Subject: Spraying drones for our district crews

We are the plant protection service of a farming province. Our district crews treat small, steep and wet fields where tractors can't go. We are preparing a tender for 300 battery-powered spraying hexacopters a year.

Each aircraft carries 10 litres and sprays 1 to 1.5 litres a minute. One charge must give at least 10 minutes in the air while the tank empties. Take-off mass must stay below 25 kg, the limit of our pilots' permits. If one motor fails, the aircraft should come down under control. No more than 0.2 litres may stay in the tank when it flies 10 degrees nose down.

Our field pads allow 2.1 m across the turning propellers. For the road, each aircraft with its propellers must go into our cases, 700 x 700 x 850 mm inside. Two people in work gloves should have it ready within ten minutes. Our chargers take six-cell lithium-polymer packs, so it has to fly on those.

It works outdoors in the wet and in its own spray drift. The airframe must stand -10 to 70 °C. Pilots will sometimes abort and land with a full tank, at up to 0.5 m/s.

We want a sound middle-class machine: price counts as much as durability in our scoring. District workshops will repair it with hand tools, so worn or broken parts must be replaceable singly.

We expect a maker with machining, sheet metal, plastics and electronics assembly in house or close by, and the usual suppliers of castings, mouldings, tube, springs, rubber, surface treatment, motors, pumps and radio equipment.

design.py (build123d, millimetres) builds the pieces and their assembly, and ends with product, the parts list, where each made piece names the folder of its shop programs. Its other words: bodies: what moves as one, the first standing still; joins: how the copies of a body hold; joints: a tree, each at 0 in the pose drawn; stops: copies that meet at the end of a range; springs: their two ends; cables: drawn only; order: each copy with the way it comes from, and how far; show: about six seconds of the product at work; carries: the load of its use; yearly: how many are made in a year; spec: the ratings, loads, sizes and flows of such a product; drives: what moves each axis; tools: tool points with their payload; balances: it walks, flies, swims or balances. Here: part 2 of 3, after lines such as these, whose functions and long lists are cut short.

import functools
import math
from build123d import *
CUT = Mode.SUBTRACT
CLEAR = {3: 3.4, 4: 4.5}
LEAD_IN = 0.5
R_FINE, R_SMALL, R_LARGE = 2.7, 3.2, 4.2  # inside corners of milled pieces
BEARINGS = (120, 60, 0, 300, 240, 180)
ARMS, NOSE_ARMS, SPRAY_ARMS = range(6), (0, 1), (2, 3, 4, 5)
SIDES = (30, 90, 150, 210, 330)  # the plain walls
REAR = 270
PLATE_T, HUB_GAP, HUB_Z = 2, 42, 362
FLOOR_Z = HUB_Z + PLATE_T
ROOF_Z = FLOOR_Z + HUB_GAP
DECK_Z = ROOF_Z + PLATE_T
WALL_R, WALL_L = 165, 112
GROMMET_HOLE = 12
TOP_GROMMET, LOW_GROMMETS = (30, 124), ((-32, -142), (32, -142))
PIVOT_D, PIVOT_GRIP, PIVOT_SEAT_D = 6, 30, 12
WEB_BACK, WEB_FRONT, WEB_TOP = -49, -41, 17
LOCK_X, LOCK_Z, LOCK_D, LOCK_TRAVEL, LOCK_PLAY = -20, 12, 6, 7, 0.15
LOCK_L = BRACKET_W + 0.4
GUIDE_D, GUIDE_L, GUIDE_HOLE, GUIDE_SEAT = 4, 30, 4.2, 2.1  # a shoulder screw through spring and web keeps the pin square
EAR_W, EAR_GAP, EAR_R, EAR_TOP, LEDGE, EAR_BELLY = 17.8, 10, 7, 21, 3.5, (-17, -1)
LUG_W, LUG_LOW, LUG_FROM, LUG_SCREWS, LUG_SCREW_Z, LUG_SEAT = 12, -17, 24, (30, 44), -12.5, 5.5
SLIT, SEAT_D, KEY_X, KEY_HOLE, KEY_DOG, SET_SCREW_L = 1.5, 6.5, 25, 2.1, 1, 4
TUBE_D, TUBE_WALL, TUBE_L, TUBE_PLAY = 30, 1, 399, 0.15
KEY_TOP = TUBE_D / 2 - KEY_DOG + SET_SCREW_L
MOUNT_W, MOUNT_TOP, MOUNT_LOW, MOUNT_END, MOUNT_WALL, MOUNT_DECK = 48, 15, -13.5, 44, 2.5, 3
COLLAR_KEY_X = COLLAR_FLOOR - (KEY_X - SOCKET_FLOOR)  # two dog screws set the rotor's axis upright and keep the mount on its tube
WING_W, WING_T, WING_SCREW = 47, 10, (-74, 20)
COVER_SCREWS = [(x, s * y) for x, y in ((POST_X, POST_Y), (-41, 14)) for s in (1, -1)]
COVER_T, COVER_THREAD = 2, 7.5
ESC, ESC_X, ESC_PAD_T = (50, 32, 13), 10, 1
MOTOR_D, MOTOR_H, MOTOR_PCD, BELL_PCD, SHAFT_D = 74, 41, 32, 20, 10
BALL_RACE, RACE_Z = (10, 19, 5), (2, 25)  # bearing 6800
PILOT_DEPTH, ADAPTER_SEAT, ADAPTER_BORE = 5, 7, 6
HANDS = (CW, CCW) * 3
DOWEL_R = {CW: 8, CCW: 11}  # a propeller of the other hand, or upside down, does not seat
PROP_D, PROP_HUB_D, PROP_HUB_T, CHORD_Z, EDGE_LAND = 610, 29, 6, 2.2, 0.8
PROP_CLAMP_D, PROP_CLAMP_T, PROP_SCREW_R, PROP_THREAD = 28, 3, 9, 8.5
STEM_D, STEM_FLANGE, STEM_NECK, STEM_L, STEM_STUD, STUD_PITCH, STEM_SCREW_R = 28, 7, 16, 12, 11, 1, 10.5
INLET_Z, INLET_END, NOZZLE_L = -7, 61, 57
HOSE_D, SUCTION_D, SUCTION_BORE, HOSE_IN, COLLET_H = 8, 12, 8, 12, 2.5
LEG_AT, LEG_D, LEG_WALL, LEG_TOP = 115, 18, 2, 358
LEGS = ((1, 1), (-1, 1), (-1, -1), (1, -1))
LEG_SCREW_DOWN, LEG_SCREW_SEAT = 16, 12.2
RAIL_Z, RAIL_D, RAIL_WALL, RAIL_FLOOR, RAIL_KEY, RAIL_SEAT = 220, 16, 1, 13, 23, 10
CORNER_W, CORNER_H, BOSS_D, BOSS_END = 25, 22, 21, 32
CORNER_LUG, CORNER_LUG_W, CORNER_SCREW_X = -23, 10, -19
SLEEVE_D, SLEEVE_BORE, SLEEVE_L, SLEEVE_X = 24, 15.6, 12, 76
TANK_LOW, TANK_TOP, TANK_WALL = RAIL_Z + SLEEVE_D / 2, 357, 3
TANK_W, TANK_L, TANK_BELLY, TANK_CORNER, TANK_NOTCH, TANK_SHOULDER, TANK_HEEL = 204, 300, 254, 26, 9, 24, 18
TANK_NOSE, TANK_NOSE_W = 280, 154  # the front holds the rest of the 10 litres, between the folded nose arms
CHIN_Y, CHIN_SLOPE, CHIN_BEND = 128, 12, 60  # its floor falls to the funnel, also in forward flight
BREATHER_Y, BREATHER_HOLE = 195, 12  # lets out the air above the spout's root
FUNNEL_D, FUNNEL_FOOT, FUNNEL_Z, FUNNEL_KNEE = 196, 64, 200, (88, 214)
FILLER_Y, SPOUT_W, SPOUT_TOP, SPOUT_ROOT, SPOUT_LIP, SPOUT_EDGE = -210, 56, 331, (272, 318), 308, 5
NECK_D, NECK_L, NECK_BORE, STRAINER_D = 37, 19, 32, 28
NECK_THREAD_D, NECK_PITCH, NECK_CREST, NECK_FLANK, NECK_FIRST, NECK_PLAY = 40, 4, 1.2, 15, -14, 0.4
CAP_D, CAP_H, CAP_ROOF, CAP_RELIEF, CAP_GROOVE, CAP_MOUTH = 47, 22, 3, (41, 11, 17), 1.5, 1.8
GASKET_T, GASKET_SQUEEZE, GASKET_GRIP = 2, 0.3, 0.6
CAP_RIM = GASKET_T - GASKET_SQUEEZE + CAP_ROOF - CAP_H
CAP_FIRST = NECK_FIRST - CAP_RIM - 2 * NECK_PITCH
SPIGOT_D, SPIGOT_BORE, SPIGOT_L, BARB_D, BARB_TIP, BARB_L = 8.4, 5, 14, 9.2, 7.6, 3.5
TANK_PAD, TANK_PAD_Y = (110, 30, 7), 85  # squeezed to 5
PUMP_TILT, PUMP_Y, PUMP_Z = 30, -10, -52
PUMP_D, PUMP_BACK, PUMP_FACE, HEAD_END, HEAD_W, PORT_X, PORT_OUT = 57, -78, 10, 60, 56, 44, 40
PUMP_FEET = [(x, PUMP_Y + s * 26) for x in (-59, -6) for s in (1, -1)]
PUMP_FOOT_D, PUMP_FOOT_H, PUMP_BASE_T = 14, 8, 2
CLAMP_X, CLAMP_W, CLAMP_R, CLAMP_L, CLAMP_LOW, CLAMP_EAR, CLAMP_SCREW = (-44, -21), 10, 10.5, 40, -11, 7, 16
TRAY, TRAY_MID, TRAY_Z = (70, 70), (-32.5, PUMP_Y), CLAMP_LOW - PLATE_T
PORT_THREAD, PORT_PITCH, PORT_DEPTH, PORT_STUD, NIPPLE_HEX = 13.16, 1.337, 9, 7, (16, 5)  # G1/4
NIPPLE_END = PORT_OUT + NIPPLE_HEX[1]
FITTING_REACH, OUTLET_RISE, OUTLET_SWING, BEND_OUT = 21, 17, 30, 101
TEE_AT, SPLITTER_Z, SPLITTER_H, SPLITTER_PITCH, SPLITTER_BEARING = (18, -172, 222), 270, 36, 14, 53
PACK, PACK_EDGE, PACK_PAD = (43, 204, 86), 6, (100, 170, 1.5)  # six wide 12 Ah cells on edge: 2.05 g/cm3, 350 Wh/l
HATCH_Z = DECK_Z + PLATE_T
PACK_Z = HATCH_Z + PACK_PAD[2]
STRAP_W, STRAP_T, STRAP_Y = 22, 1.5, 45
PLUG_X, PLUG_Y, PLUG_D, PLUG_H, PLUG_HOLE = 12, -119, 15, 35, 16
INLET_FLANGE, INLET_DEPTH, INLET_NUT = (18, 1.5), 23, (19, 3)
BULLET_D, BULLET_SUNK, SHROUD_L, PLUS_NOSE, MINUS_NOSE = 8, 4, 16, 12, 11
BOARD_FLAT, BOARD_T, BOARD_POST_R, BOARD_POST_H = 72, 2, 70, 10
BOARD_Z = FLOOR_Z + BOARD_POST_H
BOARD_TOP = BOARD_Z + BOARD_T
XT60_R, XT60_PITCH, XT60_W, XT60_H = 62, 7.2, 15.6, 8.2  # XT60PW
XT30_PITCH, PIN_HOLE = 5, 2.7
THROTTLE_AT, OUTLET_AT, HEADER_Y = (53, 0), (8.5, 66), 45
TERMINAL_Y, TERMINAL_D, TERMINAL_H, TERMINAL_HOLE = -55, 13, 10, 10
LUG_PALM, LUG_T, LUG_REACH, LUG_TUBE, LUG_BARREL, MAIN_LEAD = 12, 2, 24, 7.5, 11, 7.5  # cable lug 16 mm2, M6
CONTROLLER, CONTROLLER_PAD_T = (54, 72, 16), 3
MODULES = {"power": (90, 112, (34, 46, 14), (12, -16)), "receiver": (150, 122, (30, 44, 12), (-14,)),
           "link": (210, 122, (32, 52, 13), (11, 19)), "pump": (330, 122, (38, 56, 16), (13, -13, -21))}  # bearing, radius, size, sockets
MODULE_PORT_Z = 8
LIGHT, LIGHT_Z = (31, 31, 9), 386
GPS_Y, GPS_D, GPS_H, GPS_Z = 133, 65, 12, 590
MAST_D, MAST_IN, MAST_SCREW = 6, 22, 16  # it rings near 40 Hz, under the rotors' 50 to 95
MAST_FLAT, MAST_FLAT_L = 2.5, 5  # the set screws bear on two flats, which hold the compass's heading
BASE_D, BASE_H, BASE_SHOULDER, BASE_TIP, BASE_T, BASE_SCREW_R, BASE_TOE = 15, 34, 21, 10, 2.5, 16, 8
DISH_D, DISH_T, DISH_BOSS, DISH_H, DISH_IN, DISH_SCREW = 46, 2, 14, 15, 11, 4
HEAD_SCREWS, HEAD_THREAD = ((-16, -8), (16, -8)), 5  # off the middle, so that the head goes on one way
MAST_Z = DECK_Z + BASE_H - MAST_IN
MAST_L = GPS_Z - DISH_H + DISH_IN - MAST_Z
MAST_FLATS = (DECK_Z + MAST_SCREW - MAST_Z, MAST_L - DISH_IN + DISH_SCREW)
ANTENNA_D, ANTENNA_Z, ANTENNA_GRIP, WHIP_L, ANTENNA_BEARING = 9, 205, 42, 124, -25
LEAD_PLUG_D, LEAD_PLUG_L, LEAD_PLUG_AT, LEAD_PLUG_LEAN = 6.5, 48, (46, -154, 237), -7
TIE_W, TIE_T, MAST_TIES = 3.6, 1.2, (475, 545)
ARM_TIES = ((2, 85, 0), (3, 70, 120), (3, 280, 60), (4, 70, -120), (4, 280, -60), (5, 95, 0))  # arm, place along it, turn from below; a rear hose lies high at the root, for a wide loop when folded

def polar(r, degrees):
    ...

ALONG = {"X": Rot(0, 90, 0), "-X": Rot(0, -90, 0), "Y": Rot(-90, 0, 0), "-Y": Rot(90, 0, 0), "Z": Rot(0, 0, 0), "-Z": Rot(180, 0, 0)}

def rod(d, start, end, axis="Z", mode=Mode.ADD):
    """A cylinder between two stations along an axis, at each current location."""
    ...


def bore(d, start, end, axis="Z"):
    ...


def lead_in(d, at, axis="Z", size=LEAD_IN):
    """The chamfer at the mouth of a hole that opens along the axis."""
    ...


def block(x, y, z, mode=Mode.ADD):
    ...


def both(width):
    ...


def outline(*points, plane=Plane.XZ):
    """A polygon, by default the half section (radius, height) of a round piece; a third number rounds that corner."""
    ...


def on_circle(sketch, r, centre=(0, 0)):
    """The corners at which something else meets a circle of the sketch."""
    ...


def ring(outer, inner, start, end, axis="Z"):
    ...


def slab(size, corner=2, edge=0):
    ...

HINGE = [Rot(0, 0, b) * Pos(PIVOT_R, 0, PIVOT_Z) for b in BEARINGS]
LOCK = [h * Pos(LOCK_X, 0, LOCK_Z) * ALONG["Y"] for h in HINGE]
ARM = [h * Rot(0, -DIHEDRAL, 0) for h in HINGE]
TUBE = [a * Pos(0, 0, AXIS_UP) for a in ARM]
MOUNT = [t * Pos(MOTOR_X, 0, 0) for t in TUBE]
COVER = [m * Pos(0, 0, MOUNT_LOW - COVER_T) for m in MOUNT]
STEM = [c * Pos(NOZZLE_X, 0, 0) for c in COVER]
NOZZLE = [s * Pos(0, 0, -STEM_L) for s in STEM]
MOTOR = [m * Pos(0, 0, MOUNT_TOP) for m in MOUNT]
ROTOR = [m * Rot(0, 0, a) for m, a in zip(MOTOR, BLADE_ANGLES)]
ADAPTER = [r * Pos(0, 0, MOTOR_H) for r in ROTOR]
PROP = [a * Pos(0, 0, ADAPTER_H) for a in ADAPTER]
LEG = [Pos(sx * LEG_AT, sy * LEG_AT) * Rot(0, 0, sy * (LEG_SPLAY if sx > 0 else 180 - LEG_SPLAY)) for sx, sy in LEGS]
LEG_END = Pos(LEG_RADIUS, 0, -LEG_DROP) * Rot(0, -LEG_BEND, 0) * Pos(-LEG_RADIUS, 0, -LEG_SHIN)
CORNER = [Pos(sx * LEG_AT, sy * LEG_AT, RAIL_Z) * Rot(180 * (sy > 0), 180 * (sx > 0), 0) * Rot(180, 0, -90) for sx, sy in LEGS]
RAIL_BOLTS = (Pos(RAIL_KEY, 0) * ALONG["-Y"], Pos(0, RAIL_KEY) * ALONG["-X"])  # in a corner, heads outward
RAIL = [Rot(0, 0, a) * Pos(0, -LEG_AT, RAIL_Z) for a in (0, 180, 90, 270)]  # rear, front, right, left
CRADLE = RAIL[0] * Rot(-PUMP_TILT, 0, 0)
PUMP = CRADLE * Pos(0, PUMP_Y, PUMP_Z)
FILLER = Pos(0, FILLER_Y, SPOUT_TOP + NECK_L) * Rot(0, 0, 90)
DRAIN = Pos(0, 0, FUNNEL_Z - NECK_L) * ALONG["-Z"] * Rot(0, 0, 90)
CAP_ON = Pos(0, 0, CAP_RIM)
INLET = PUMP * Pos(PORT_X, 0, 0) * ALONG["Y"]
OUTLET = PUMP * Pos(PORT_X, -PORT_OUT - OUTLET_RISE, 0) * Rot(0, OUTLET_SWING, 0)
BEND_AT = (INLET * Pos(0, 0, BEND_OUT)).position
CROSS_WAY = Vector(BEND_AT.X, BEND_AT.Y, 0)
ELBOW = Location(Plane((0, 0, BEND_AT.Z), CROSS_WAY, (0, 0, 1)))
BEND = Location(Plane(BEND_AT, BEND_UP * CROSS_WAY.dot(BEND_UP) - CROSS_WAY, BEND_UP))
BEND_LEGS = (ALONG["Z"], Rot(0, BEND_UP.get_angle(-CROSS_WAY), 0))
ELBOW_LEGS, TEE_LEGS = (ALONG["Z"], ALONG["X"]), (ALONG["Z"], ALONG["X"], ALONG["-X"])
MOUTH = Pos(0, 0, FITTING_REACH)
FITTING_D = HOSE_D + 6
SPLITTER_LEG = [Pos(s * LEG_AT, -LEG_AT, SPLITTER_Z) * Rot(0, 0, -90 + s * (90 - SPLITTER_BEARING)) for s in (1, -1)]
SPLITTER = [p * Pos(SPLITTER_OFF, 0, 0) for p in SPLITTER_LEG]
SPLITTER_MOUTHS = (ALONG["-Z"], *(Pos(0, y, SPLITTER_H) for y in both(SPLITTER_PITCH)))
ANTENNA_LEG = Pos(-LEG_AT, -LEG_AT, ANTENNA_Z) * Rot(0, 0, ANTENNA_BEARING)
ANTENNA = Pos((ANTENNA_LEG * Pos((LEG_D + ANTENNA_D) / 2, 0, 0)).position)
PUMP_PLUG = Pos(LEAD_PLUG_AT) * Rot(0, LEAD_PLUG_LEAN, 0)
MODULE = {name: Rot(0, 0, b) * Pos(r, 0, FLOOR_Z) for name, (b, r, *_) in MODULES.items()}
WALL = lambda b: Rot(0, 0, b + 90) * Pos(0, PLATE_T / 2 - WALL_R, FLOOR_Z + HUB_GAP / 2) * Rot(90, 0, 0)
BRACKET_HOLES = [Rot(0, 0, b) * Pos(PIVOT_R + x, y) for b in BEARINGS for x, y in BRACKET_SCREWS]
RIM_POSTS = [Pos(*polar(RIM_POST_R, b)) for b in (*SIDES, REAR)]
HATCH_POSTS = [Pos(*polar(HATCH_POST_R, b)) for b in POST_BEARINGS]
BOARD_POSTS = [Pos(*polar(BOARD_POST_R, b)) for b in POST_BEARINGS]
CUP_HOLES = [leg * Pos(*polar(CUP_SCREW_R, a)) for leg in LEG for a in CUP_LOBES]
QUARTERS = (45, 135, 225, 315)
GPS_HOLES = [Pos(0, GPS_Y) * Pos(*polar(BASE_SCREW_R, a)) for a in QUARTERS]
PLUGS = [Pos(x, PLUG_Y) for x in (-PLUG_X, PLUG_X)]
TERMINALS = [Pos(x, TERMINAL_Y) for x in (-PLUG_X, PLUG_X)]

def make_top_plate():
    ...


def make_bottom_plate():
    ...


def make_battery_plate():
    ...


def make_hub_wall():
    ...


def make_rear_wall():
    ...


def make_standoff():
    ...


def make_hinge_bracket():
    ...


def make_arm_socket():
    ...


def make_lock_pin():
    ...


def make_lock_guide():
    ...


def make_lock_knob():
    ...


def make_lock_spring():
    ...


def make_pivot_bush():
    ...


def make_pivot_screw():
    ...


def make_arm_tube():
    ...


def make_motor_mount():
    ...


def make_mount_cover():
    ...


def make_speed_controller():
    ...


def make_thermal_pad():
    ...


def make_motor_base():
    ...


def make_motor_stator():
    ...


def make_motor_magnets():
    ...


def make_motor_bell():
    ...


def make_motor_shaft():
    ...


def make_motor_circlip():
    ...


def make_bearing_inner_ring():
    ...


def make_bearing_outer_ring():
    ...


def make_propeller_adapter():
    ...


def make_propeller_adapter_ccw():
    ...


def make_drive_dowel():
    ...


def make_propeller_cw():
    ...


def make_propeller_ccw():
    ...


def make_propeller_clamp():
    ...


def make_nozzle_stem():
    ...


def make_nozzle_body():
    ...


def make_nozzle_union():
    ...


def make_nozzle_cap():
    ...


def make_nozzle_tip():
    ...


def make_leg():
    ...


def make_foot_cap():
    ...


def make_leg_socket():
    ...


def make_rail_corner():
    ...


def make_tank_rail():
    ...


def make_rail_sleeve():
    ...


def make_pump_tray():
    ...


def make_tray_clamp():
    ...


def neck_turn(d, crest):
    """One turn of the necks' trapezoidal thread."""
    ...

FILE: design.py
def tank_body(inset):
    """The tank's outer form, or the room inside a wall of that thickness."""
    with BuildPart() as spout:
        with BuildSketch(Plane.XY.offset(TANK_LOW)):
            with Locations((0, FILLER_Y / 2)):
                SlotCenterToCenter(-FILLER_Y, SPOUT_W - 2 * inset, rotation=90)
        extrude(amount=TANK_TOP - TANK_LOW)
        root, lip = 10 - TANK_L / 2, FILLER_Y - SPOUT_W / 2 - 1
        side = outline((root, SPOUT_ROOT[0] + inset), (root, SPOUT_ROOT[1] - inset), (FILLER_Y + SPOUT_W / 2, SPOUT_TOP - inset, 12 - inset), (lip, SPOUT_TOP - inset), (lip, SPOUT_LIP + inset), plane=Plane.YZ)
        extrude(side, SPOUT_W, both=True, mode=Mode.INTERSECT)
        fillet([e for e in spout.edges() if e.bounding_box().size.Y > 0.1], SPOUT_EDGE - inset)
    with BuildPart() as body:
        with BuildSketch(Plane.XY.offset(TANK_LOW + inset)) as plan:
            RectangleRounded(TANK_W, TANK_L, TANK_CORNER)
            RectangleRounded(TANK_BELLY, TANK_W, TANK_CORNER)
            with Locations((0, TANK_NOSE / 2)):
                RectangleRounded(TANK_NOSE_W, TANK_NOSE, TANK_CORNER)
            notches = [(sx * TANK_W / 2, sy * TANK_W / 2, 0) for sx, sy in LEGS] + [(x, TANK_L / 2, 0) for x in both(TANK_NOSE_W)]
            fillet([plan.vertices().sort_by_distance(p)[0] for p in notches], TANK_NOTCH)
            if inset:
                offset(amount=-inset)
        extrude(amount=TANK_TOP - TANK_LOW - 2 * inset)
        floor, knee, (run, rise) = TANK_LOW + inset, CHIN_Y - inset * math.tan(math.radians(CHIN_SLOPE / 2)), polar(TANK_NOSE, CHIN_SLOPE)
        profile = outline((-TANK_L, floor), (knee, floor, CHIN_BEND - inset), (knee + run, floor + rise), (knee + run, HUB_Z), (-TANK_L, HUB_Z), plane=Plane.YZ)
        extrude(profile, TANK_BELLY, both=True, mode=Mode.INTERSECT)
        fillet(body.edges().group_by(Axis.Z)[-1], TANK_SHOULDER - inset)
        under = [e for f in body.faces() if f.normal_at().Z < -0.5 for e in f.edges()]
        fillet([e for e in under if under.count(e) == 1], TANK_HEEL - inset)
        add(spout.part)
        fillet([e for e in body.edges(Select.NEW) if abs(e.center().Y + TANK_L / 2 - inset) < 0.01], 3 + inset)
        neck, flare, root, brim = NECK_D / 2 - inset, NECK_D / 2 + 2, 1 + inset, FUNNEL_D / 2 - 0.6 * inset
        revolve(outline((0, FUNNEL_Z - NECK_L + inset), (neck, FUNNEL_Z - NECK_L + inset), (neck, FUNNEL_Z + inset, root), (FUNNEL_FOOT / 2 - inset / 4, FUNNEL_Z + inset, 12 - inset),
                        (FUNNEL_KNEE[0] - 0.65 * inset, FUNNEL_KNEE[1] + 0.85 * inset, 12 - inset), (brim, TANK_LOW + inset), (brim, TANK_LOW + 10), (0, TANK_LOW + 10)), Axis.Z)
        filler = outline((0, SPOUT_TOP - 6), (flare, SPOUT_TOP - 6), (flare, SPOUT_TOP - inset), (neck, SPOUT_TOP - inset, root), (neck, SPOUT_TOP + NECK_L - inset), (0, SPOUT_TOP + NECK_L - inset))
        with Locations((0, FILLER_Y)):
            add(revolve(filler, Axis.Z, mode=Mode.PRIVATE))
        if not inset:
            rib = neck_turn(NECK_THREAD_D, NECK_CREST)
            with Locations(FILLER, DRAIN), Locations(*(Pos(0, 0, NECK_FIRST + n * NECK_PITCH) for n in range(2))):
                add(rib)
    return body.part


def make_tank():
    with BuildPart() as tank:
        add(tank_body(0))
        add(tank_body(TANK_WALL), mode=CUT)
        with Locations(FILLER, DRAIN):
            bore(NECK_BORE, -NECK_L - 2 * TANK_WALL, 1)
        with Locations((0, BREATHER_Y, TANK_TOP)):
            bore(BREATHER_HOLE, -2 * TANK_WALL, 1)
    return tank.part


def make_breather():
    r = BREATHER_HOLE / 2
    with BuildPart() as breather:
        revolve(outline((0, -7), (r - 0.5, -7), (r + 1.2, -TANK_WALL - 0.8), (r + 1.2, -TANK_WALL), (r + 0.4, -TANK_WALL), (r + 0.4, 0), (10, 0), (10, 7, 2.5), (0, 7)), Axis.Z)
        bore(5, -7, 4.5)
        with Locations((0, 0, 2.5)):
            bore(3, -10, 10, "X")
    return breather.part


def barbed_spigot(root, bore_from):
    rod(SPIGOT_D, root, root + SPIGOT_L - BARB_L)
    with Locations((0, 0, root + SPIGOT_L - BARB_L / 2)):
        Cone(BARB_D / 2, BARB_TIP / 2, BARB_L)
    bore(SPIGOT_BORE, bore_from, root + SPIGOT_L)


def screw_cap(spigot):
    under = CAP_H - CAP_ROOF
    with BuildPart() as cap:
        rod(CAP_D, 0, CAP_H)
        chamfer(cap.edges().group_by(Axis.Z)[-1], 1.5)
        bore(NECK_D + NECK_PLAY, 0, under)
        groove = neck_turn(NECK_THREAD_D + NECK_PLAY, CAP_GROOVE)
        for n in range(5):
            with Locations((0, 0, CAP_FIRST + n * NECK_PITCH)):
                add(groove, mode=CUT)
        lead_in(NECK_D + NECK_PLAY, 0, "-Z", CAP_MOUTH)
        bore(*CAP_RELIEF)  # the gasket is seated beyond the thread's relief
        if spigot:
            barbed_spigot(CAP_H, under)
    return cap.part


def make_filler_cap():
    return screw_cap(False)


def make_outlet_cap():
    return screw_cap(True)


def make_cap_gasket():
    return ring(NECK_D + NECK_PLAY + GASKET_GRIP, STRAINER_D - GASKET_GRIP, 0, GASKET_T)


def make_strainer():
    with BuildPart() as strainer:
        rod(STRAINER_D, -12, GASKET_T - GASKET_SQUEEZE)
        bore(STRAINER_D - 1, -11.5, GASKET_T)
        with PolarLocations(9, 8):
            bore(4, -12, 0)
    return strainer.part


def make_tank_pad():
    return slab(TANK_PAD, 4)


# Pump: one bought unit, along x.
def make_pump_motor():
    base = TRAY_Z - PUMP_Z - PUMP_FOOT_H
    with BuildPart() as motor:
        r = PUMP_D / 2
        revolve(outline((PUMP_BACK - 5, 0), (PUMP_BACK - 5, 10, 2), (PUMP_BACK, 10), (PUMP_BACK, r, 6), (PUMP_BACK + 10, r), (PUMP_BACK + 10.5, r - 0.6), (PUMP_BACK + 11, r),
                        (PUMP_FACE - 9, r), (PUMP_FACE - 9, r + 1), (PUMP_FACE, r + 1), (PUMP_FACE, 0), plane=Plane.XY), Axis.X)
        with Locations((TRAY_MID[0], 0, base - PUMP_BASE_T)):
            add(slab((TRAY[0] - 2, TRAY[1] - 2, PUMP_BASE_T), 7))
            block(both(50), both(24), (-6, 0))
        with Locations(*((0, *polar(20, a)) for a in (0, 180))):
            rod(6, PUMP_BACK - 2, PUMP_BACK, "X")  # tie bolts
        with Locations(*((x, y - PUMP_Y) for x, y in PUMP_FEET)):
            bore(CLEAR[4], base - PUMP_BASE_T, base)
        bore(39, PUMP_BACK + 5, PUMP_FACE - 8, "X")
        bore(8.1, PUMP_BACK - 2, PUMP_FACE, "X")
    return motor.part


def make_pump_rotor():
    with BuildPart() as rotor:  # armature, commutator, shaft and eccentric bearing
        rod(8, PUMP_BACK - 1.9, PUMP_FACE + 4, "X")
        rod(18, PUMP_BACK + 5.1, PUMP_FACE - 8.1, "X")
        rod(38, PUMP_BACK + 22, PUMP_FACE - 16, "X")
        with Locations((0, 1, 0)):
            rod(19, PUMP_FACE + 2, PUMP_FACE + 9, "X")
    return rotor.part


def diaphragm_rim():
    with BuildSketch(Plane.YZ.offset(PUMP_FACE + 18), mode=Mode.PRIVATE) as rim:
        RectangleRounded(HEAD_W - 8, HEAD_W - 8, 12)
    return rim.sketch


def make_pump_diaphragm():
    with BuildPart() as diaphragm:  # with its wobble plate
        extrude(diaphragm_rim(), 2)
        rod(38, PUMP_FACE + 10, PUMP_FACE + 13, "X")
        add(ring(27, 21.2, PUMP_FACE + 2, PUMP_FACE + 10, "X"))
        with Locations(*((0, *polar(12, a)) for a in (90, 210, 330))):
            rod(12, PUMP_FACE + 13, PUMP_FACE + 18, "X")
    return diaphragm.part


def make_pump_head():
    with BuildPart() as head:
        for start, end, less in ((PUMP_FACE, PUMP_FACE + 18.5, 0), (PUMP_FACE + 18.5, PUMP_FACE + 19.5, 1.5), (PUMP_FACE + 19.5, HEAD_END, 0)):
            with BuildSketch(Plane.YZ.offset(start)):
                RectangleRounded(HEAD_W - less, HEAD_W - less, 14)
            extrude(amount=end - start)
        fillet(head.edges().group_by(Axis.X)[-1], 2)
        with Locations(*((0, *polar(27, a)) for a in QUARTERS)):
            rod(6, HEAD_END, HEAD_END + 2, "X")  # screw heads
        with Locations(*(Rot(a, 0, 0) * Pos(0, y, HEAD_W / 2) for a in (90, 180, 270) for y in (-9, 0, 9))):
            block((PUMP_FACE + 2, PUMP_FACE + 17), both(2), (-1, 1.2))  # ribs
        with Locations((PORT_X, 0, 0)):
            rod(22, -PORT_OUT, PORT_OUT, "Y")
            for side in ("Y", "-Y"):
                bore(PORT_THREAD, PORT_OUT - PORT_DEPTH, PORT_OUT, side)
                bore(7, 6, PORT_OUT, side)
        bore(42, PUMP_FACE, PUMP_FACE + 24, "X")
        extrude(diaphragm_rim(), 2, mode=CUT)
        with Locations((0, 11, 0), (0, -11, 0)):
            bore(6, PUMP_FACE, PORT_X, "X")  # valve seats
    return head.part


def make_pressure_switch():
    with BuildPart() as switch:
        with BuildSketch(Plane.YZ.offset(HEAD_END)):
            RectangleRounded(26, 38, 4)
        extrude(amount=19)
        fillet(switch.edges().group_by(Axis.X)[-1], 2)
        block((HEAD_END + 8, HEAD_END + 19), both(26), (4, 7), CUT)
    return switch.part


def make_pump_foot():
    return ring(PUMP_FOOT_D, CLEAR[4], -PUMP_FOOT_H, 0)


# Push-in fittings and hoses.
def fitting(hose, legs, stud=False):
    with BuildPart() as body:
        Sphere(hose / 2 + 2.5, rotation=(20, 30, 0))
        with Locations(*legs):
            rod(hose + 3, 0, FITTING_REACH)
            rod(hose + 6, hose / 2 + 4, FITTING_REACH)
        if stud:
            rod(hose + 3, 0, OUTLET_RISE, "Y")
            extrude(ALONG["Y"] * hexagon(16, OUTLET_RISE), -8)
            rod(PORT_THREAD, OUTLET_RISE, OUTLET_RISE + PORT_STUD, "Y")
            bore(hose - 3, 0, OUTLET_RISE + PORT_STUD, "Y")
        Sphere(hose / 2 - 1, rotation=(20, 30, 0), mode=CUT)
        with Locations(*legs):
            bore(hose - 3, 0, FITTING_REACH)
            bore(hose, FITTING_REACH - HOSE_IN, FITTING_REACH)
    return body.part


def make_tank_elbow():
    return fitting(SUCTION_D, ELBOW_LEGS)


def make_inlet_elbow():
    return fitting(SUCTION_D, BEND_LEGS)


def make_outlet_elbow():
    return fitting(HOSE_D, [ALONG["Z"]], stud=True)


def make_inlet_nipple():
    with BuildPart() as nipple:
        rod(PORT_THREAD, PORT_OUT - PORT_STUD, PORT_OUT)
        chamfer(nipple.edges().group_by(Axis.Z)[0], LEAD_IN)
        extrude(hexagon(NIPPLE_HEX[0], PORT_OUT), NIPPLE_HEX[1])
        barbed_spigot(NIPPLE_END, PORT_OUT - PORT_STUD)
    return nipple.part


def make_hose_tee():
    return fitting(HOSE_D, TEE_LEGS)


def make_hose_splitter():
    with BuildPart() as splitter:
        with BuildSketch(Plane.XY.offset(HOSE_IN + 2)):
            SlotCenterToCenter(SPLITTER_PITCH, FITTING_D - 0.4, rotation=90)
        extrude(amount=SPLITTER_H - HOSE_IN - 2)
        fillet(splitter.edges().group_by(Axis.Z)[0], 3)
        rod(FITTING_D, 0, HOSE_IN + 7)
        with Locations(*SPLITTER_MOUTHS):
            bore(HOSE_D, -HOSE_IN, 0)
            bore(4.5, -SPLITTER_H / 2 - 1, 0)
        with Locations((0, 0, SPLITTER_H / 2 + 1)):
            bore(5, *both(SPLITTER_PITCH + 6), "Y")
    return splitter.part


def make_collet(hose=HOSE_D):
    with BuildPart() as collet:
        add(ring(hose + 5.5, hose, 0, COLLET_H))
        chamfer(collet.edges().group_by(Axis.Z)[-1], LEAD_IN)
    return collet.part


def make_tank_hose():
    return ring(SUCTION_D, SUCTION_BORE, FITTING_REACH - HOSE_IN, FUNNEL_Z - NECK_L - CAP_RIM - CAP_H - 1 - BEND_AT.Z)


def make_cross_hose():
    return ring(SUCTION_D, SUCTION_BORE, FITTING_REACH - HOSE_IN, CROSS_WAY.length - FITTING_REACH + HOSE_IN, "X")


def make_inlet_hose():
    return ring(SUCTION_D, SUCTION_BORE, NIPPLE_END + 1, BEND_OUT - FITTING_REACH + HOSE_IN)


def make_delivery_hose():
    seat, clear = FITTING_REACH - HOSE_IN, FITTING_REACH + 2 * COLLET_H
    a, b, c, d = ((place * Pos(0, 0, z)).position for place, z in ((Pos(TEE_AT), seat), (Pos(TEE_AT), clear), (OUTLET, clear), (OUTLET, seat)))
    with BuildPart() as hose:
        with BuildLine() as path:
            Line(a, b)
            Bezier(b, b + (b - a) * 3, c + (c - d) * 3.5, c)
            Line(c, d)
        with BuildSketch(Plane(a)):
            Circle(HOSE_D / 2)
            Circle(HOSE_D / 2 - 1.5, mode=CUT)
        sweep(path=path.line)
    return hose.part


def cable_tie(big, small):
    """Drawn round two rounds that touch: the larger at the origin, the smaller along +x."""
    gap = (big + small) / 2
    turn = math.degrees(math.acos((big - small) / 2 / gap))
    with BuildPart() as tie:
        with BuildSketch():
            for more, mode in ((TIE_T, Mode.ADD), (0, CUT)):
                (ax, ay), (bx, by) = polar(big / 2 + more, turn), polar(small / 2 + more, turn)
                with BuildLine():
                    ThreePointArc((ax, ay), (-big / 2 - more, 0), (ax, -ay))
                    Line((ax, -ay), (gap + bx, -by))
                    ThreePointArc((gap + bx, -by), (gap + small / 2 + more, 0), (gap + bx, by))
                    Line((gap + bx, by), (ax, ay))
                make_face(mode=mode)
        extrude(amount=TIE_W / 2, both=True)
        block((gap + small / 2 + 0.2, gap + small / 2 + 4.8), both(5), both(6))
    return tie.part


def make_arm_tie():
    return cable_tie(TUBE_D, HOSE_D + 0.4)


def make_splitter_tie():
    return cable_tie(LEG_D, FITTING_D)


def make_antenna_tie():
    return cable_tie(LEG_D, ANTENNA_D)


def make_mast_tie():
    return cable_tie(MAST_D, 3.4)


def make_hose_clip():
    with BuildPart() as clip:
        add(ring(SUCTION_D + 1.2, SUCTION_D, *both(6)))
        block((SUCTION_D / 2 + 0.1, SUCTION_D / 2 + 3), both(4), both(6))
    return clip.part


# Electrics.
def make_battery_pack():
    with BuildPart() as pack:
        block(both(PACK[0]), both(PACK[1]), (0, PACK[2]))
        fillet(pack.edges(), PACK_EDGE)
        for y in both(PACK[1] - 4 * PACK_EDGE):  # where the wrap meets the end guards
            with BuildSketch(Plane.XZ.offset(y)), Locations((0, PACK[2] / 2)):
                Rectangle(PACK[0] + 2, PACK[2] + 2)
                RectangleRounded(PACK[0] - 1, PACK[2] - 1, PACK_EDGE - 0.5, mode=CUT)
            extrude(amount=0.5, both=True, mode=CUT)
    return pack.part


def make_battery_pad():
    with BuildPart() as pad:  # it closes the plate's slots round the straps
        add(slab(PACK_PAD, 8))
        with GridLocations(2 * PACK[0] + STRAP_T, 2 * STRAP_Y, 2, 2):
            block(both(STRAP_T), both(STRAP_W), (0, PACK_PAD[2]), CUT)
    return pad.part


def make_battery_strap():
    with BuildPart() as strap:
        for more, mode in ((STRAP_T, Mode.ADD), (0, CUT)):
            x, low, top = PACK[0] + more, DECK_Z - PACK_Z - more, PACK[2] + more
            extrude(outline((-x, low), (x, low), (x, top, PACK_EDGE + more), (-x, top, PACK_EDGE + more)), STRAP_W / 2, both=True, mode=mode)
        block((-PACK[0] - 4.5, -PACK[0] - 1), both(STRAP_W + 5), (16, 30))  # buckle
    return strap.part


# The poles have opposite genders and unlike noses: each plug enters its own socket only, and the two plugs do not enter each other.
# Every contact ends 4 short of its housing's mouth.
def shrouded_pin(nose):
    """A well that opens downward at each current location, with the pin sunk in it."""
    bore(nose + 0.2, 0, SHROUD_L + 0.5)
    lead_in(nose + 0.2, 0, "-Z")
    rod(BULLET_D, BULLET_SUNK, SHROUD_L + 0.5)


def sleeved_nose(nose):
    """An insulating nose that points upward at each current location, with the contact sleeve inside it."""
    rod(nose, 0, SHROUD_L)
    bore(BULLET_D, 0, SHROUD_L)
    bore(BULLET_D + 0.4, SHROUD_L - BULLET_SUNK, SHROUD_L)


def battery_socket(plus):
    with BuildPart() as socket:
        rod(INLET_FLANGE[0], 0, INLET_FLANGE[1])
        rod(PLUG_HOLE, -INLET_DEPTH, 0)
        if plus:
            with Locations(Pos(0, 0, INLET_FLANGE[1]) * ALONG["-Z"]):
                shrouded_pin(PLUS_NOSE)
        else:
            with Locations((0, 0, INLET_FLANGE[1])):
                sleeved_nose(MINUS_NOSE)
    return socket.part


def make_red_battery_socket():
    return battery_socket(True)


def make_battery_socket():
    return battery_socket(False)


def make_socket_nut():
    with BuildPart() as nut:
        extrude(Rot(0, 0, 30) * hexagon(INLET_NUT[0], 0), INLET_NUT[1])
        bore(PLUG_HOLE, 0, INLET_NUT[1])
    return nut.part


def battery_plug(plus):
    r = PLUG_D / 2
    grip = [p for z in range(6, 22, 4) for p in ((r, z), (r - 0.5, z + 1), (r, z + 2))]
    with BuildPart() as plug:
        revolve(outline((0, 0), (r, 0), *grip, (r, PLUG_H - 9), (5, PLUG_H), (0, PLUG_H)), Axis.Z)
        if plus:
            with Locations(ALONG["-Z"]):
                sleeved_nose(PLUS_NOSE)
        else:
            shrouded_pin(MINUS_NOSE)
    return plug.part


def make_red_plug():
    return battery_plug(True)


def make_black_plug():
    return battery_plug(False)


def make_balance_plug():
    with BuildPart() as plug:  # JST XH, seven ways, in its grip
        block((0, 7), both(20), both(22))
        with GridLocations(0, 10, 1, 2):
            block((7, 8), both(1.5), (-4, 11))
    return plug.part


def make_wiring_board():
    with BuildPart() as board:
        with BuildSketch():
            RegularPolygon(BOARD_FLAT, 6, major_radius=False, rotation=30)
            with Locations(*BOARD_POSTS):
                Circle(1.6, mode=CUT)
            with Locations(*TERMINALS):
                Circle(TERMINAL_HOLE / 2, mode=CUT)
            with PolarLocations(XT60_R, 6), GridLocations(0, XT60_PITCH, 1, 2):
                Circle(PIN_HOLE / 2, mode=CUT)
            with Locations((0, OUTLET_AT[1])), GridLocations(2 * OUTLET_AT[0], 0, 2, 1), GridLocations(XT30_PITCH, 0, 2, 1):
                Circle(PIN_HOLE / 2, mode=CUT)
        extrude(amount=BOARD_T)
    return board.part


def make_power_terminal():
    with BuildPart() as terminal:
        rod(TERMINAL_D, 0, TERMINAL_H)
        rod(TERMINAL_HOLE - 0.2, -BOARD_T, 0)
        bore(6, 0, TERMINAL_H)
    return terminal.part


def make_cable_lug():
    neck = LUG_REACH - LUG_BARREL
    with BuildPart() as lug:
        with BuildSketch():
            Circle(LUG_PALM / 2)
            Rectangle(LUG_PALM / 2, LUG_PALM, align=(Align.MIN, Align.CENTER))
            Circle(3.2, mode=CUT)
        extrude(amount=LUG_T)
        for x, width, height in ((LUG_PALM / 2, LUG_PALM, LUG_T), (neck, LUG_TUBE, LUG_TUBE)):
            with BuildSketch(Plane.YZ.offset(x)), Locations((0, height / 2)):
                RectangleRounded(width, height, 0.4 * height)
        loft()
        with Locations((0, 0, LUG_TUBE / 2)):
            rod(LUG_TUBE - 0.1, neck, LUG_REACH, "X")
            bore(5.5, neck, LUG_REACH, "X")
    return lug.part


def make_board_post():
    with BuildPart() as post:
        rod(6.49, 0, BOARD_POST_H)
        chamfer(post.edges().filter_by(GeomType.CIRCLE), 0.44)
        extrude(Rot(0, 0, 30) * hexagon(5.5, 0), BOARD_POST_H, mode=Mode.INTERSECT)
        bore(3, 0, BOARD_POST_H)
    return post.part


def xt60_section(less, x):
    """The keyed section of an XT60: the two corners at the minus pole are cut off."""
    w, low, top = XT60_W / 2 - less, less, XT60_H - less
    return outline((w, top), (2 - w, top), (-w, top - 2), (-w, low + 2), (2 - w, low), (w, low), plane=Plane.YZ.offset(x))


def make_motor_socket():
    with BuildPart() as socket:
        extrude(xt60_section(0, -2), 10, dir=(1, 0, 0))
        extrude(xt60_section(1, 8), 7.5, dir=(1, 0, 0))
    return socket.part


def make_motor_plug():
    with BuildPart() as plug:
        extrude(xt60_section(0, 8), 18, dir=(1, 0, 0))
        extrude(xt60_section(1.02, 8), 7.5, dir=(1, 0, 0), mode=CUT)
    return plug.part


def make_flight_controller():
    with BuildPart() as case:
        add(slab(CONTROLLER, 4, 1.5))
        with GridLocations(11, CONTROLLER[1], 4, 2):
            block(both(9), both(3), (6, 11), CUT)  # sockets
    return case.part


def make_controller_pad():
    return slab((CONTROLLER[0] - 4, CONTROLLER[1] - 4, CONTROLLER_PAD_T), 4)


def make_module(name):
    size, ports = MODULES[name][2:]
    with BuildPart() as module:  # its sockets face the hatch
        add(slab(size, 3, 1.5))
        with Locations(*((-size[0] / 2, y, MODULE_PORT_Z) for y in ports)):
            block(both(3), both(6), both(4), CUT)
    return module.part


def make_status_light():
    with BuildPart() as light:
        add(slab(LIGHT, 3, 1))
        bore(10, LIGHT[2] - 1, LIGHT[2])
        rod(7, LIGHT[2] - 1, LIGHT[2] + 0.5)  # lens
        with Locations((0, 0, LIGHT[2] / 2)):
            rod(5, LIGHT[0] / 2 - 1, LIGHT[0] / 2 + 6, "-X")  # the lead's sleeve
    return light.part


def make_pump_lead_plug():
    with BuildPart() as plug:  # both halves, mated
        rod(LEAD_PLUG_D, 0, LEAD_PLUG_L)
        chamfer(plug.edges().filter_by(GeomType.CIRCLE), 1)
        add(ring(LEAD_PLUG_D + 1, LEAD_PLUG_D - 1, LEAD_PLUG_L / 2 - 0.5, LEAD_PLUG_L / 2 + 0.5), mode=CUT)
        bore(3, 0, LEAD_PLUG_L)
    return plug.part


def make_grommet():
    with BuildPart() as grommet:
        r, lip = GROMMET_HOLE / 2, GROMMET_HOLE / 2 + 1.5
        revolve(outline((4, 2, 0.4), (lip, 2, 1.2), (lip, 0), (r, 0), (r, -PLATE_T), (lip, -PLATE_T), (lip, -PLATE_T - 2, 1.2), (4, -PLATE_T - 2, 0.4)), Axis.Z)
    return grommet.part


def make_antenna():
    with BuildPart() as antenna:
        rod(ANTENNA_D, -ANTENNA_GRIP, 0)
        chamfer(antenna.edges().filter_by(GeomType.CIRCLE), 1)
        with Locations(Pos(0, 0, 2 - ANTENNA_GRIP) * Rot(0, 4.5, 0)):
            rod(5.5, -WHIP_L, 0)
    return antenna.part


def make_mast_base():
    with BuildPart() as base:
        with BuildSketch() as foot:
            Circle(BASE_D / 2 + 1)
            with PolarLocations(BASE_SCREW_R / 2, 4, 45):
                SlotCenterToCenter(BASE_SCREW_R, BASE_TOE)
            fillet(on_circle(foot, BASE_D / 2 + 1), R_SMALL)
            with PolarLocations(BASE_SCREW_R, 4, 45):
                Circle(CLEAR[3] / 2, mode=CUT)
        extrude(amount=BASE_T)
        revolve(outline((0, 0), (BASE_D / 2, 0), (BASE_D / 2, BASE_SHOULDER), (BASE_TIP / 2, BASE_H), (0, BASE_H)), Axis.Z)
        bore(MAST_D + 0.1, BASE_H - MAST_IN, BASE_H)
        with Locations((0, 0, MAST_SCREW)):
            bore(3, 0, BASE_D, "Y")
    return base.part


def make_mast():
    with BuildPart() as mast:
        rod(MAST_D, 0, MAST_L)
        with Locations(*((0, 0, z) for z in MAST_FLATS)):
            block(both(MAST_D), (MAST_FLAT, MAST_D), both(MAST_FLAT_L), CUT)
    return mast.part


def make_gps_seat():
    with BuildPart() as seat:
        revolve(outline((0, 0), (DISH_BOSS / 2 - 1, 0), (DISH_BOSS / 2, 1), (DISH_BOSS / 2, 8), (DISH_BOSS / 2 + 5, DISH_H - DISH_T), (DISH_D / 2, DISH_H - DISH_T), (DISH_D / 2, DISH_H), (0, DISH_H)), Axis.Z)
        bore(MAST_D + 0.1, 0, DISH_IN)
        with Locations((0, 0, DISH_SCREW)):
            bore(3, 0, DISH_BOSS, "Y")
        with Locations(*HEAD_SCREWS):
            bore(CLEAR[3], 0, DISH_H)
    return seat.part


def make_gps_head():
    with BuildPart() as head:
        revolve(outline((0, 0), (GPS_D / 2 - 5, 0, 3), (GPS_D / 2, 3, 1), (GPS_D / 2, 6, 1.5), (GPS_D / 2 - 13, GPS_H, 30), (0, GPS_H)), Axis.Z)
        add(ring(GPS_D + 1, GPS_D - 1, 4, 4.5), mode=CUT)  # the seam of its shells
        with Locations(*HEAD_SCREWS):
            bore(3, 0, HEAD_THREAD)
    return head.part


# Fasteners.
def hexagon(across, z):
    with BuildSketch(Plane.XY.offset(z), mode=Mode.PRIVATE) as sketch:
        RegularPolygon(across / 2, 6, major_radius=False)
    return sketch.sketch


@functools.cache
def make_cap_screw(d, length):
    head, key = {3: (5.5, 2.5), 4: (7, 3), 6: (10, 5)}[d]
    with BuildPart() as screw:  # ISO 4762
        revolve(outline((0, -length), (0.38 * d, -length), (d / 2, 0.12 * d - length), (d / 2, 0), (head / 2, 0), (head / 2, 0.9 * d), (head / 2 - 0.1 * d, d), (0, d)), Axis.Z)
        extrude(hexagon(key, d), -0.55 * d, mode=CUT)
    return screw.part


def make_button_screw():
    with BuildPart() as screw:  # ISO 7380, M4 x 16
        with BuildSketch(Plane.XZ):
            with BuildLine():
                Polyline((1.5, 2.2), (0, 2.2), (0, -16), (1.55, -16), (2, -15.5), (2, 0), (3.8, 0), (3.8, 0.35))
                RadiusArc((1.5, 2.2), (3.8, 0.35), 4)
            make_face()
        revolve(axis=Axis.Z)
        extrude(hexagon(2.5, 2.2), -1.3, mode=CUT)
    return screw.part


def make_set_screw(dog=0):
    with BuildPart() as screw:  # M3 x 4: ISO 4026, or with a dog point ISO 4028
        rod(3, dog - SET_SCREW_L, 0)
        chamfer(screw.edges().group_by(Axis.Z)[0], 0.35)
        rod(2, -SET_SCREW_L, 0)
        extrude(hexagon(1.5, 0), -1.5, mode=CUT)
    return screw.part


def make_lock_nut(d):
    across, body, height = {3: (5.5, 2.4, 4), 4: (7, 3.2, 5), 5: (8, 4.7, 6.2)}[d]
    with BuildPart() as nut:  # ISO 10511
        extrude(hexagon(across, 0), body)
        rod(across - 0.4, body, height)
        chamfer(nut.edges().group_by(Axis.Z)[-1], 0.4)
        bore(d, 0, height)
    return nut.part


def per_arm(frames, places, piece, arms=ARMS):
    return [frames[k] * place * piece for k in arms for place in places]


HERE, UPSIDE = Location(), ALONG["-Z"]
up = lambda z: Pos(0, 0, z)
TIE = [TUBE[k] * Pos(x, 0, 0) * Rot(turn, 0, 0) * ALONG["X"] for k, x, turn in ARM_TIES]

if __name__ == "__main__":
    socket, mount, cover, set_screw, collet, wide_collet = make_arm_socket(), make_motor_mount(), make_mount_cover(), make_set_screw(), make_collet(), make_collet(SUCTION_D)
    m3x6, m3x8, m3x10, m3x12, m3x25 = (make_cap_screw(3, length) for length in (6, 8, 10, 12, 25))
    dog_screw, hose_clip = make_set_screw(KEY_DOG), make_hose_clip()
    placed = lambda places, piece: [place * piece for place in places]
    assembly = Compound(children=[
        up(HUB_Z) * make_bottom_plate(),  # Bottom plate-1
        up(ROOF_Z) * make_top_plate(),  # Top plate-1
        up(DECK_Z) * make_battery_plate(),  # Battery plate-1
        *placed(map(WALL, SIDES), make_hub_wall()),  # Hub wall
        WALL(REAR) * make_rear_wall(),  # Rear wall-1
        *placed([p * up(FLOOR_Z) for p in RIM_POSTS + HATCH_POSTS], make_standoff()),  # Standoff
        *placed([p * up(HUB_Z) * UPSIDE for p in BRACKET_HOLES + RIM_POSTS + HATCH_POSTS], m3x8),  # Bottom screw, thread lock
        *placed([p * up(DECK_Z) for p in BRACKET_HOLES + RIM_POSTS], m3x8),  # Top screw, thread lock
        *placed([p * up(HATCH_Z) for p in HATCH_POSTS], m3x10),  # Hatch screw, thread lock
        *placed(HINGE, make_hinge_bracket()),  # Hinge bracket
        *placed(LOCK, make_lock_pin()),  # Lock pin

        *per_arm(LOCK, [end * up(LOCK_L / 2) for end in (HERE, UPSIDE)], make_lock_knob()),  # Lock knob
        *per_arm(LOCK, [ALONG["-X"] * up(GUIDE_SEAT)], make_lock_guide()),  # Lock guide screw, thread lock
        *per_arm(HINGE, [Pos(WEB_FRONT, 0, LOCK_Z) * ALONG["X"]], make_lock_spring()),  # Lock spring
        *per_arm(HINGE, [ALONG["Y"] * up(-PIVOT_GRIP / 2)], make_pivot_screw()),  # Pivot screw
        *per_arm(HINGE, [ALONG["-Y"] * up(PIVOT_GRIP / 2)], make_lock_nut(5)),  # Pivot nut
        *per_arm(ARM, [HERE], socket, NOSE_ARMS),  # Red arm socket
        *per_arm(ARM, [HERE], socket, SPRAY_ARMS),  # Arm socket
        *per_arm(ARM, [ALONG[s] * up(EAR_W / 2) for s in ("Y", "-Y")], make_pivot_bush()),  # Pivot bush
        *per_arm(ARM, [Pos(x, LUG_SEAT, LUG_SCREW_Z) * ALONG["Y"] for x in LUG_SCREWS], m3x10),  # Socket screw, thread lock
        *per_arm(TUBE, [Pos(KEY_X, 0, 0) * ALONG[s] * up(KEY_TOP) for s in ("Y", "-Y")], dog_screw),  # Tube key screw, thread lock
        *placed(TUBE, make_arm_tube()),  # Arm tube
        *per_arm(MOUNT, [HERE], mount, NOSE_ARMS),  # Red motor mount
        *per_arm(MOUNT, [HERE], mount, SPRAY_ARMS),  # Motor mount
        *per_arm(MOUNT, [Pos(WING_SCREW[0], y, -WING_T / 2) * UPSIDE for y in both(2 * WING_SCREW[1])], m3x10),  # Collar screw, thread lock
        *per_arm(MOUNT, [Pos(COLLAR_KEY_X, 0, 0) * end * up(KEY_TOP) for end in (HERE, UPSIDE)], dog_screw),  # Collar key screw, thread lock
        *per_arm(COVER, [HERE], cover, NOSE_ARMS),  # Red mount cover
        *per_arm(COVER, [HERE], cover, SPRAY_ARMS),  # Mount cover
        *per_arm(COVER, [Pos(*p) * UPSIDE for p in COVER_SCREWS], m3x8),  # Cover screw, thread lock
        *per_arm(MOUNT, [Pos(ESC_X, 0, MOUNT_LOW)], make_thermal_pad()),  # Thermal pad
        *per_arm(MOUNT, [Pos(ESC_X, 0, MOUNT_LOW + ESC_PAD_T)], make_speed_controller()),  # Speed controller
        *placed(MOTOR, make_motor_base()),  # Motor base
        *placed(MOTOR, make_motor_stator()),  # Motor stator
        *per_arm(MOTOR, [up(z) for z in RACE_Z], make_bearing_outer_ring()),  # Motor bearing outer ring
        *per_arm(ROTOR, [up(z) for z in RACE_Z], make_bearing_inner_ring()),  # Motor bearing inner ring
        *placed(ROTOR, make_motor_shaft()),  # Motor shaft
        *placed(ROTOR, make_motor_circlip()),  # Motor circlip
        *placed(ROTOR, make_motor_bell()),  # Motor bell
        *placed(ROTOR, make_motor_magnets()),  # Motor magnets
        *per_arm(MOTOR, [Pos(*polar(MOTOR_PCD / 2, a), -MOUNT_DECK) * UPSIDE for a in QUARTERS], make_cap_screw(4, 8)),  # Motor screw, thread lock
        *placed(ADAPTER[0::2], make_propeller_adapter()),  # Propeller adapter
        *placed(ADAPTER[1::2], make_propeller_adapter_ccw()),  # Propeller adapter CCW
        *per_arm(ADAPTER, [Pos(*polar(BELL_PCD / 2, a), ADAPTER_SEAT) for a in QUARTERS], m3x12),  # Adapter screw, thread lock
        *placed([p * Pos(0, y) for p, hand in zip(ADAPTER, HANDS) for y in both(2 * DOWEL_R[hand])], make_drive_dowel()),  # Drive dowel
        *placed(PROP[0::2], make_propeller_cw()),  # Propeller CW
        *placed(PROP[1::2], make_propeller_ccw()),  # Propeller CCW
        *per_arm(PROP, [up(PROP_HUB_T)], make_propeller_clamp()),  # Propeller clamp
        *per_arm(PROP, [Pos(x, 0, PROP_HUB_T + PROP_CLAMP_T) for x in both(2 * PROP_SCREW_R)], make_button_screw()),  # Propeller screw, thread lock
        *per_arm(STEM, [HERE], make_nozzle_stem(), SPRAY_ARMS),  # Nozzle stem
        *per_arm(STEM, [Pos(x, 0, COVER_T) for x in both(2 * STEM_SCREW_R)], m3x8, SPRAY_ARMS),  # Stem screw, thread lock
        *per_arm(NOZZLE, [HERE], make_nozzle_body(), SPRAY_ARMS),  # Nozzle body
        *per_arm(NOZZLE, [up(INLET_Z) * ALONG["-X"]], make_nozzle_union(), SPRAY_ARMS),  # Nozzle union
        *per_arm(NOZZLE, [Pos(-INLET_END, 0, INLET_Z) * ALONG["-X"]], collet, SPRAY_ARMS),  # Nozzle collet
        *per_arm(NOZZLE, [up(-NOZZLE_L)], make_nozzle_cap(), SPRAY_ARMS),  # Nozzle cap
        *placed([NOZZLE[k] * up(-NOZZLE_L) * Rot(0, 0, 90 - BEARINGS[k]) for k in SPRAY_ARMS], make_nozzle_tip()),  # Nozzle tip
        *placed(TIE, make_arm_tie()),  # Arm cable tie
        *placed([p * up(HUB_Z) for p in LEG], make_leg_socket()),  # Leg socket
        *placed([p * up(FLOOR_Z) for p in CUP_HOLES], m3x8),  # Flange screw, thread lock
        *placed([p * up(LEG_TOP) for p in LEG], make_leg()),  # Leg
        *placed([p * Pos(LEG_SCREW_SEAT, 0, HUB_Z - LEG_SCREW_DOWN) * ALONG["X"] for p in LEG], m3x25),  # Leg screw, thread lock
        *placed([p * up(LEG_TOP) * LEG_END for p in LEG], make_foot_cap()),  # Foot cap
        *placed(CORNER, make_rail_corner()),  # Rail corner
        *placed([p * Pos(CORNER_SCREW_X, CORNER_LUG_W / 2) * ALONG["Y"] for p in CORNER], m3x10),  # Corner screw, thread lock
        *placed([p * ALONG["-Y"] * up(CORNER_W / 2) for p in CORNER], m3x6),  # Corner key screw, thread lock
        *placed(RAIL, make_tank_rail()),  # Tank rail
        *placed([p * bolt * up(RAIL_SEAT) for p in CORNER for bolt in RAIL_BOLTS], m3x25),  # Rail screw
        *placed([p * bolt * UPSIDE * up(RAIL_SEAT) for p in CORNER for bolt in RAIL_BOLTS], make_lock_nut(3)),  # Rail nut
        *placed([p * Pos(x, 0, 0) for p in RAIL[:2] for x in both(2 * SLEEVE_X)], make_rail_sleeve()),  # Rail sleeve
        HERE * make_tank(),  # Tank-1
        Pos(0, BREATHER_Y, TANK_TOP) * make_breather(),  # Tank breather-1
        *placed([Pos(0, y, HUB_Z - TANK_PAD[2]) for y in both(2 * TANK_PAD_Y)], make_tank_pad()),  # Tank pad
        *placed([FILLER, DRAIN], make_cap_gasket()),  # Cap gasket
        FILLER * CAP_ON * make_filler_cap(),  # Filler cap-1
        DRAIN * CAP_ON * make_outlet_cap(),  # Outlet cap-1
        DRAIN * make_strainer(),  # Strainer-1
        CRADLE * up(TRAY_Z) * make_pump_tray(),  # Pump tray-1
        *placed([CRADLE * Pos(x, 0, 0) for x in CLAMP_X], make_tray_clamp()),  # Tray clamp
        *placed([CRADLE * Pos(x, -CLAMP_SCREW, TRAY_Z) * UPSIDE for x in CLAMP_X], m3x8),  # Tray screw, thread lock
        *placed([CRADLE * Pos(x, CLAMP_SCREW, TRAY_Z) * UPSIDE for x in CLAMP_X], make_cap_screw(3, 20)),  # Clamp screw, thread lock
        PUMP * make_pump_motor(),  # Pump motor-1
        PUMP * make_pump_rotor(),  # Pump rotor-1
        PUMP * make_pump_diaphragm(),  # Pump diaphragm-1
        PUMP * make_pump_head(),  # Pump head-1
        PUMP * make_pressure_switch(),  # Pressure switch-1
        PUMP_PLUG * make_pump_lead_plug(),  # Pump lead plug-1
        *placed([CRADLE * Pos(*p, TRAY_Z) for p in PUMP_FEET], make_pump_foot()),  # Pump foot
        *placed([CRADLE * Pos(*p, TRAY_Z + PLATE_T) for p in PUMP_FEET], make_cap_screw(4, 20)),  # Pump screw
        *placed([CRADLE * Pos(*p, TRAY_Z - PUMP_FOOT_H - PUMP_BASE_T) * UPSIDE for p in PUMP_FEET], make_lock_nut(4)),  # Pump nut
        ELBOW * make_tank_hose(),  # Tank hose-1
        *placed([root * up(SPIGOT_L / 2) for root in (DRAIN * CAP_ON * up(CAP_H), INLET * up(NIPPLE_END))], hose_clip),  # Hose clip
        ELBOW * make_tank_elbow(),  # Tank elbow-1
        *placed([ELBOW * leg * MOUTH for leg in ELBOW_LEGS], wide_collet),  # Tank elbow collet
        ELBOW * make_cross_hose(),  # Cross hose-1
        BEND * make_inlet_elbow(),  # Inlet elbow-1
        *placed([BEND * leg * MOUTH for leg in BEND_LEGS], wide_collet),  # Inlet elbow collet
        INLET * make_inlet_nipple(),  # Inlet nipple-1
        INLET * make_inlet_hose(),  # Inlet hose-1
        OUTLET * make_outlet_elbow(),  # Outlet elbow-1
        OUTLET * MOUTH * collet,  # Outlet elbow collet-1
        HERE * make_delivery_hose(),  # Delivery hose-1
        Pos(TEE_AT) * make_hose_tee(),  # Hose tee-1
        *placed([Pos(TEE_AT) * leg * MOUTH for leg in TEE_LEGS], collet),  # Tee collet
        *placed(SPLITTER, make_hose_splitter()),  # Hose splitter
        *placed([p * mouth for p in SPLITTER for mouth in SPLITTER_MOUTHS], collet),  # Splitter collet
        *placed([p * up(HOSE_IN / 2) for p in SPLITTER_LEG], make_splitter_tie()),  # Splitter cable tie
        *placed([p * up(FLOOR_Z) for p in BOARD_POSTS], make_board_post()),  # Board post
        up(BOARD_Z) * make_wiring_board(),  # Wiring board-1
        *placed([p * end for end in (up(HUB_Z) * UPSIDE, up(BOARD_TOP)) for p in BOARD_POSTS], m3x6),  # Board screw, thread lock
        *placed([Rot(0, 0, b) * Pos(XT60_R, 0, BOARD_TOP) for b in BEARINGS], make_motor_socket()),  # XT60 socket
        *placed([Rot(0, 0, b) * Pos(XT60_R, 0, BOARD_TOP) for b in BEARINGS], make_motor_plug()),  # XT60 plug
        *placed([p * up(BOARD_TOP) for p in TERMINALS], make_power_terminal()),  # Power terminal
        *placed([p * up(BOARD_TOP + TERMINAL_H) * Rot(0, 0, -90) for p in TERMINALS], make_cable_lug()),  # Cable lug
        *placed([p * up(BOARD_TOP + TERMINAL_H + LUG_T) for p in TERMINALS], make_cap_screw(6, 10)),  # Terminal screw, thread lock
        up(BOARD_TOP) * make_controller_pad(),  # Controller pad-1
        up(BOARD_TOP + CONTROLLER_PAD_T) * make_flight_controller(),  # Flight controller-1
        MODULE["power"] * make_module("power"),  # Power module-1
        MODULE["receiver"] * make_module("receiver"),  # Receiver-1
        MODULE["link"] * make_module("link"),  # Data link-1
        MODULE["pump"] * make_module("pump"),  # Pump driver-1
        Pos(0, -WALL_R - PLATE_T / 2, LIGHT_Z) * ALONG["-Y"] * make_status_light(),  # Status light-1
        *placed([Pos(*TOP_GROMMET, DECK_Z), *(Pos(*p, FLOOR_Z) for p in LOW_GROMMETS)], make_grommet()),  # Grommet
        PLUGS[0] * up(DECK_Z) * make_red_battery_socket(),  # Red battery socket-1
        PLUGS[1] * up(DECK_Z) * make_battery_socket(),  # Battery socket-1
        *placed([p * up(ROOF_Z) * UPSIDE for p in PLUGS], make_socket_nut()),  # Socket nut
        PLUGS[0] * up(DECK_Z + INLET_FLANGE[1]) * make_red_plug(),  # Red plug-1
        PLUGS[1] * up(DECK_Z + INLET_FLANGE[1]) * make_black_plug(),  # Black plug-1
        up(HATCH_Z) * make_battery_pad(),  # Battery pad-1
        *placed([Pos(x, 0, PACK_Z) for x in both(PACK[0])], make_battery_pack()),  # Battery pack
        *placed([Pos(-11, -PACK[1] / 2, 458) * Rot(0, 0, -90), Pos(PACK[0], -78, 456)], make_balance_plug()),  # Balance plug
        *placed([Pos(0, y, PACK_Z) for y in both(2 * STRAP_Y)], make_battery_strap()),  # Battery strap
        Pos(0, GPS_Y, DECK_Z) * make_mast_base(),  # Mast base-1
        *placed([p * up(DECK_Z + BASE_T) for p in GPS_HOLES], m3x10),  # Base screw
        *placed([p * up(ROOF_Z) * UPSIDE for p in GPS_HOLES], make_lock_nut(3)),  # Base nut
        Pos(0, GPS_Y, MAST_Z) * make_mast(),  # Mast-1
        Pos(0, GPS_Y, GPS_Z - DISH_H) * make_gps_seat(),  # GPS seat-1
        *placed([Pos(0, GPS_Y + MAST_FLAT + SET_SCREW_L, MAST_Z + z) * ALONG["Y"] for z in MAST_FLATS], set_screw),  # Mast screw, thread lock
        Pos(0, GPS_Y, GPS_Z) * make_gps_head(),  # GPS head-1
        *placed([Pos(x, GPS_Y + y, GPS_Z - DISH_T) * UPSIDE for x, y in HEAD_SCREWS], m3x6),  # GPS screw, nylon patch
        *placed([Pos(0, GPS_Y, z) for z in MAST_TIES], make_mast_tie()),  # Mast cable tie
        ANTENNA * make_antenna(),  # Antenna-1
        *placed([ANTENNA_LEG * up(z) for z in (-6, 6 - ANTENNA_GRIP)], make_antenna_tie()),  # Antenna cable tie
    ])


def some(name, count=1, first=0):
    return [f"{name}-{first + n + 1}" for n in range(count)]


def locked(name, count=1, first=0):
    return some(f"{name} screw, thread lock", count, first)


def of_arm(name, k):
    """The nose arms have red sockets, mounts and covers."""
    return f"Red {name.lower()}-{k + 1}" if k in NOSE_ARMS else f"{name}-{k - 1}"


def made(folder, material, finish, **more):
    return {"folder": folder, "material": material, "finish": finish, **more}


def bought(name, material, finish, grams, **more):
    return {"bought": name, "material": material, "finish": finish, "grams": grams, **more}


def thread(male, d, pitch, start, end, place=HERE):
    return {"male": male, "d": d, "pitch": pitch, "from": list((place * up(start)).position), "to": list((place * up(end)).position)}


def way(place, direction):
    return [round(v, 6) for v in ((place * Pos(*direction)).position - place.position).normalized()]


X, Y, Z, BACK, LEFT, DOWN = (1, 0, 0), (0, 1, 0), (0, 0, 1), (-1, 0, 0), (0, -1, 0), (0, 0, -1)
ALU, CARBON, WEAVE = "aluminium 6061-T6", "phenolic laminate", "#1c1d1f plastic"
BLACK, GREY, RED, SILVER, BLUE = "black anodised", "grey anodised", "#c0201c anodised", "aluminium", "#2f9fe0 plastic"
OUTRUNNER = "brushless outrunner motor 6215, 170 KV, 44.4 V, 45 A, two 6800 bearings"
DIAPHRAGM_PUMP = "diaphragm pump with DC motor and suppressor, 12 V 36 W, 2.6 l/min, 4.8 bar"
SPRAYER = "flat-fan nozzle 110-01 with anti-drip valve, bayonet cap and 8 mm union, 0.38 l/min"
LIPO = "lithium polymer battery 6S 22.2 V 12 Ah, 25 C, with balance lead"
PUSH_IN = {"Tank elbow": "push-in elbow 12 mm, 10 bar", "Inlet elbow": "push-in elbow 45 degrees, 12 mm, 10 bar", "Outlet elbow": "push-in stud elbow G1/4 x 8 mm, 10 bar",
           "Tee": "push-in tee 8 mm, 10 bar", "Splitter": "push-in Y 8 mm, 10 bar"}
SCREWS = {"Bottom": "M3x8", "Top": "M3x8", "Hatch": "M3x10", "Socket": "M3x10", "Collar": "M3x10", "Cover": "M3x8", "Motor": "M4x8", "Adapter": "M3x12", "Stem": "M3x8",
          "Flange": "M3x8", "Leg": "M3x25", "Corner": "M3x10", "Tray": "M3x8", "Clamp": "M3x20", "Board": "M3x6", "Corner key": "M3x6", "Terminal": "M6x10"}
stainless = lambda name: {"bought": name, "material": "stainless steel 304", "finish": "stainless steel"}

pieces = {
    "Bottom plate": made("bottom_plate", CARBON, WEAVE),
    "Top plate": made("top_plate", CARBON, WEAVE),
    "Battery plate": made("battery_plate", CARBON, WEAVE),
    "Hub wall": made("hub_wall", CARBON, WEAVE),
    "Rear wall": made("rear_wall", CARBON, WEAVE),
    "Standoff": made("standoff", ALU, RED),
    "Hinge bracket": made("hinge_bracket", ALU, GREY),
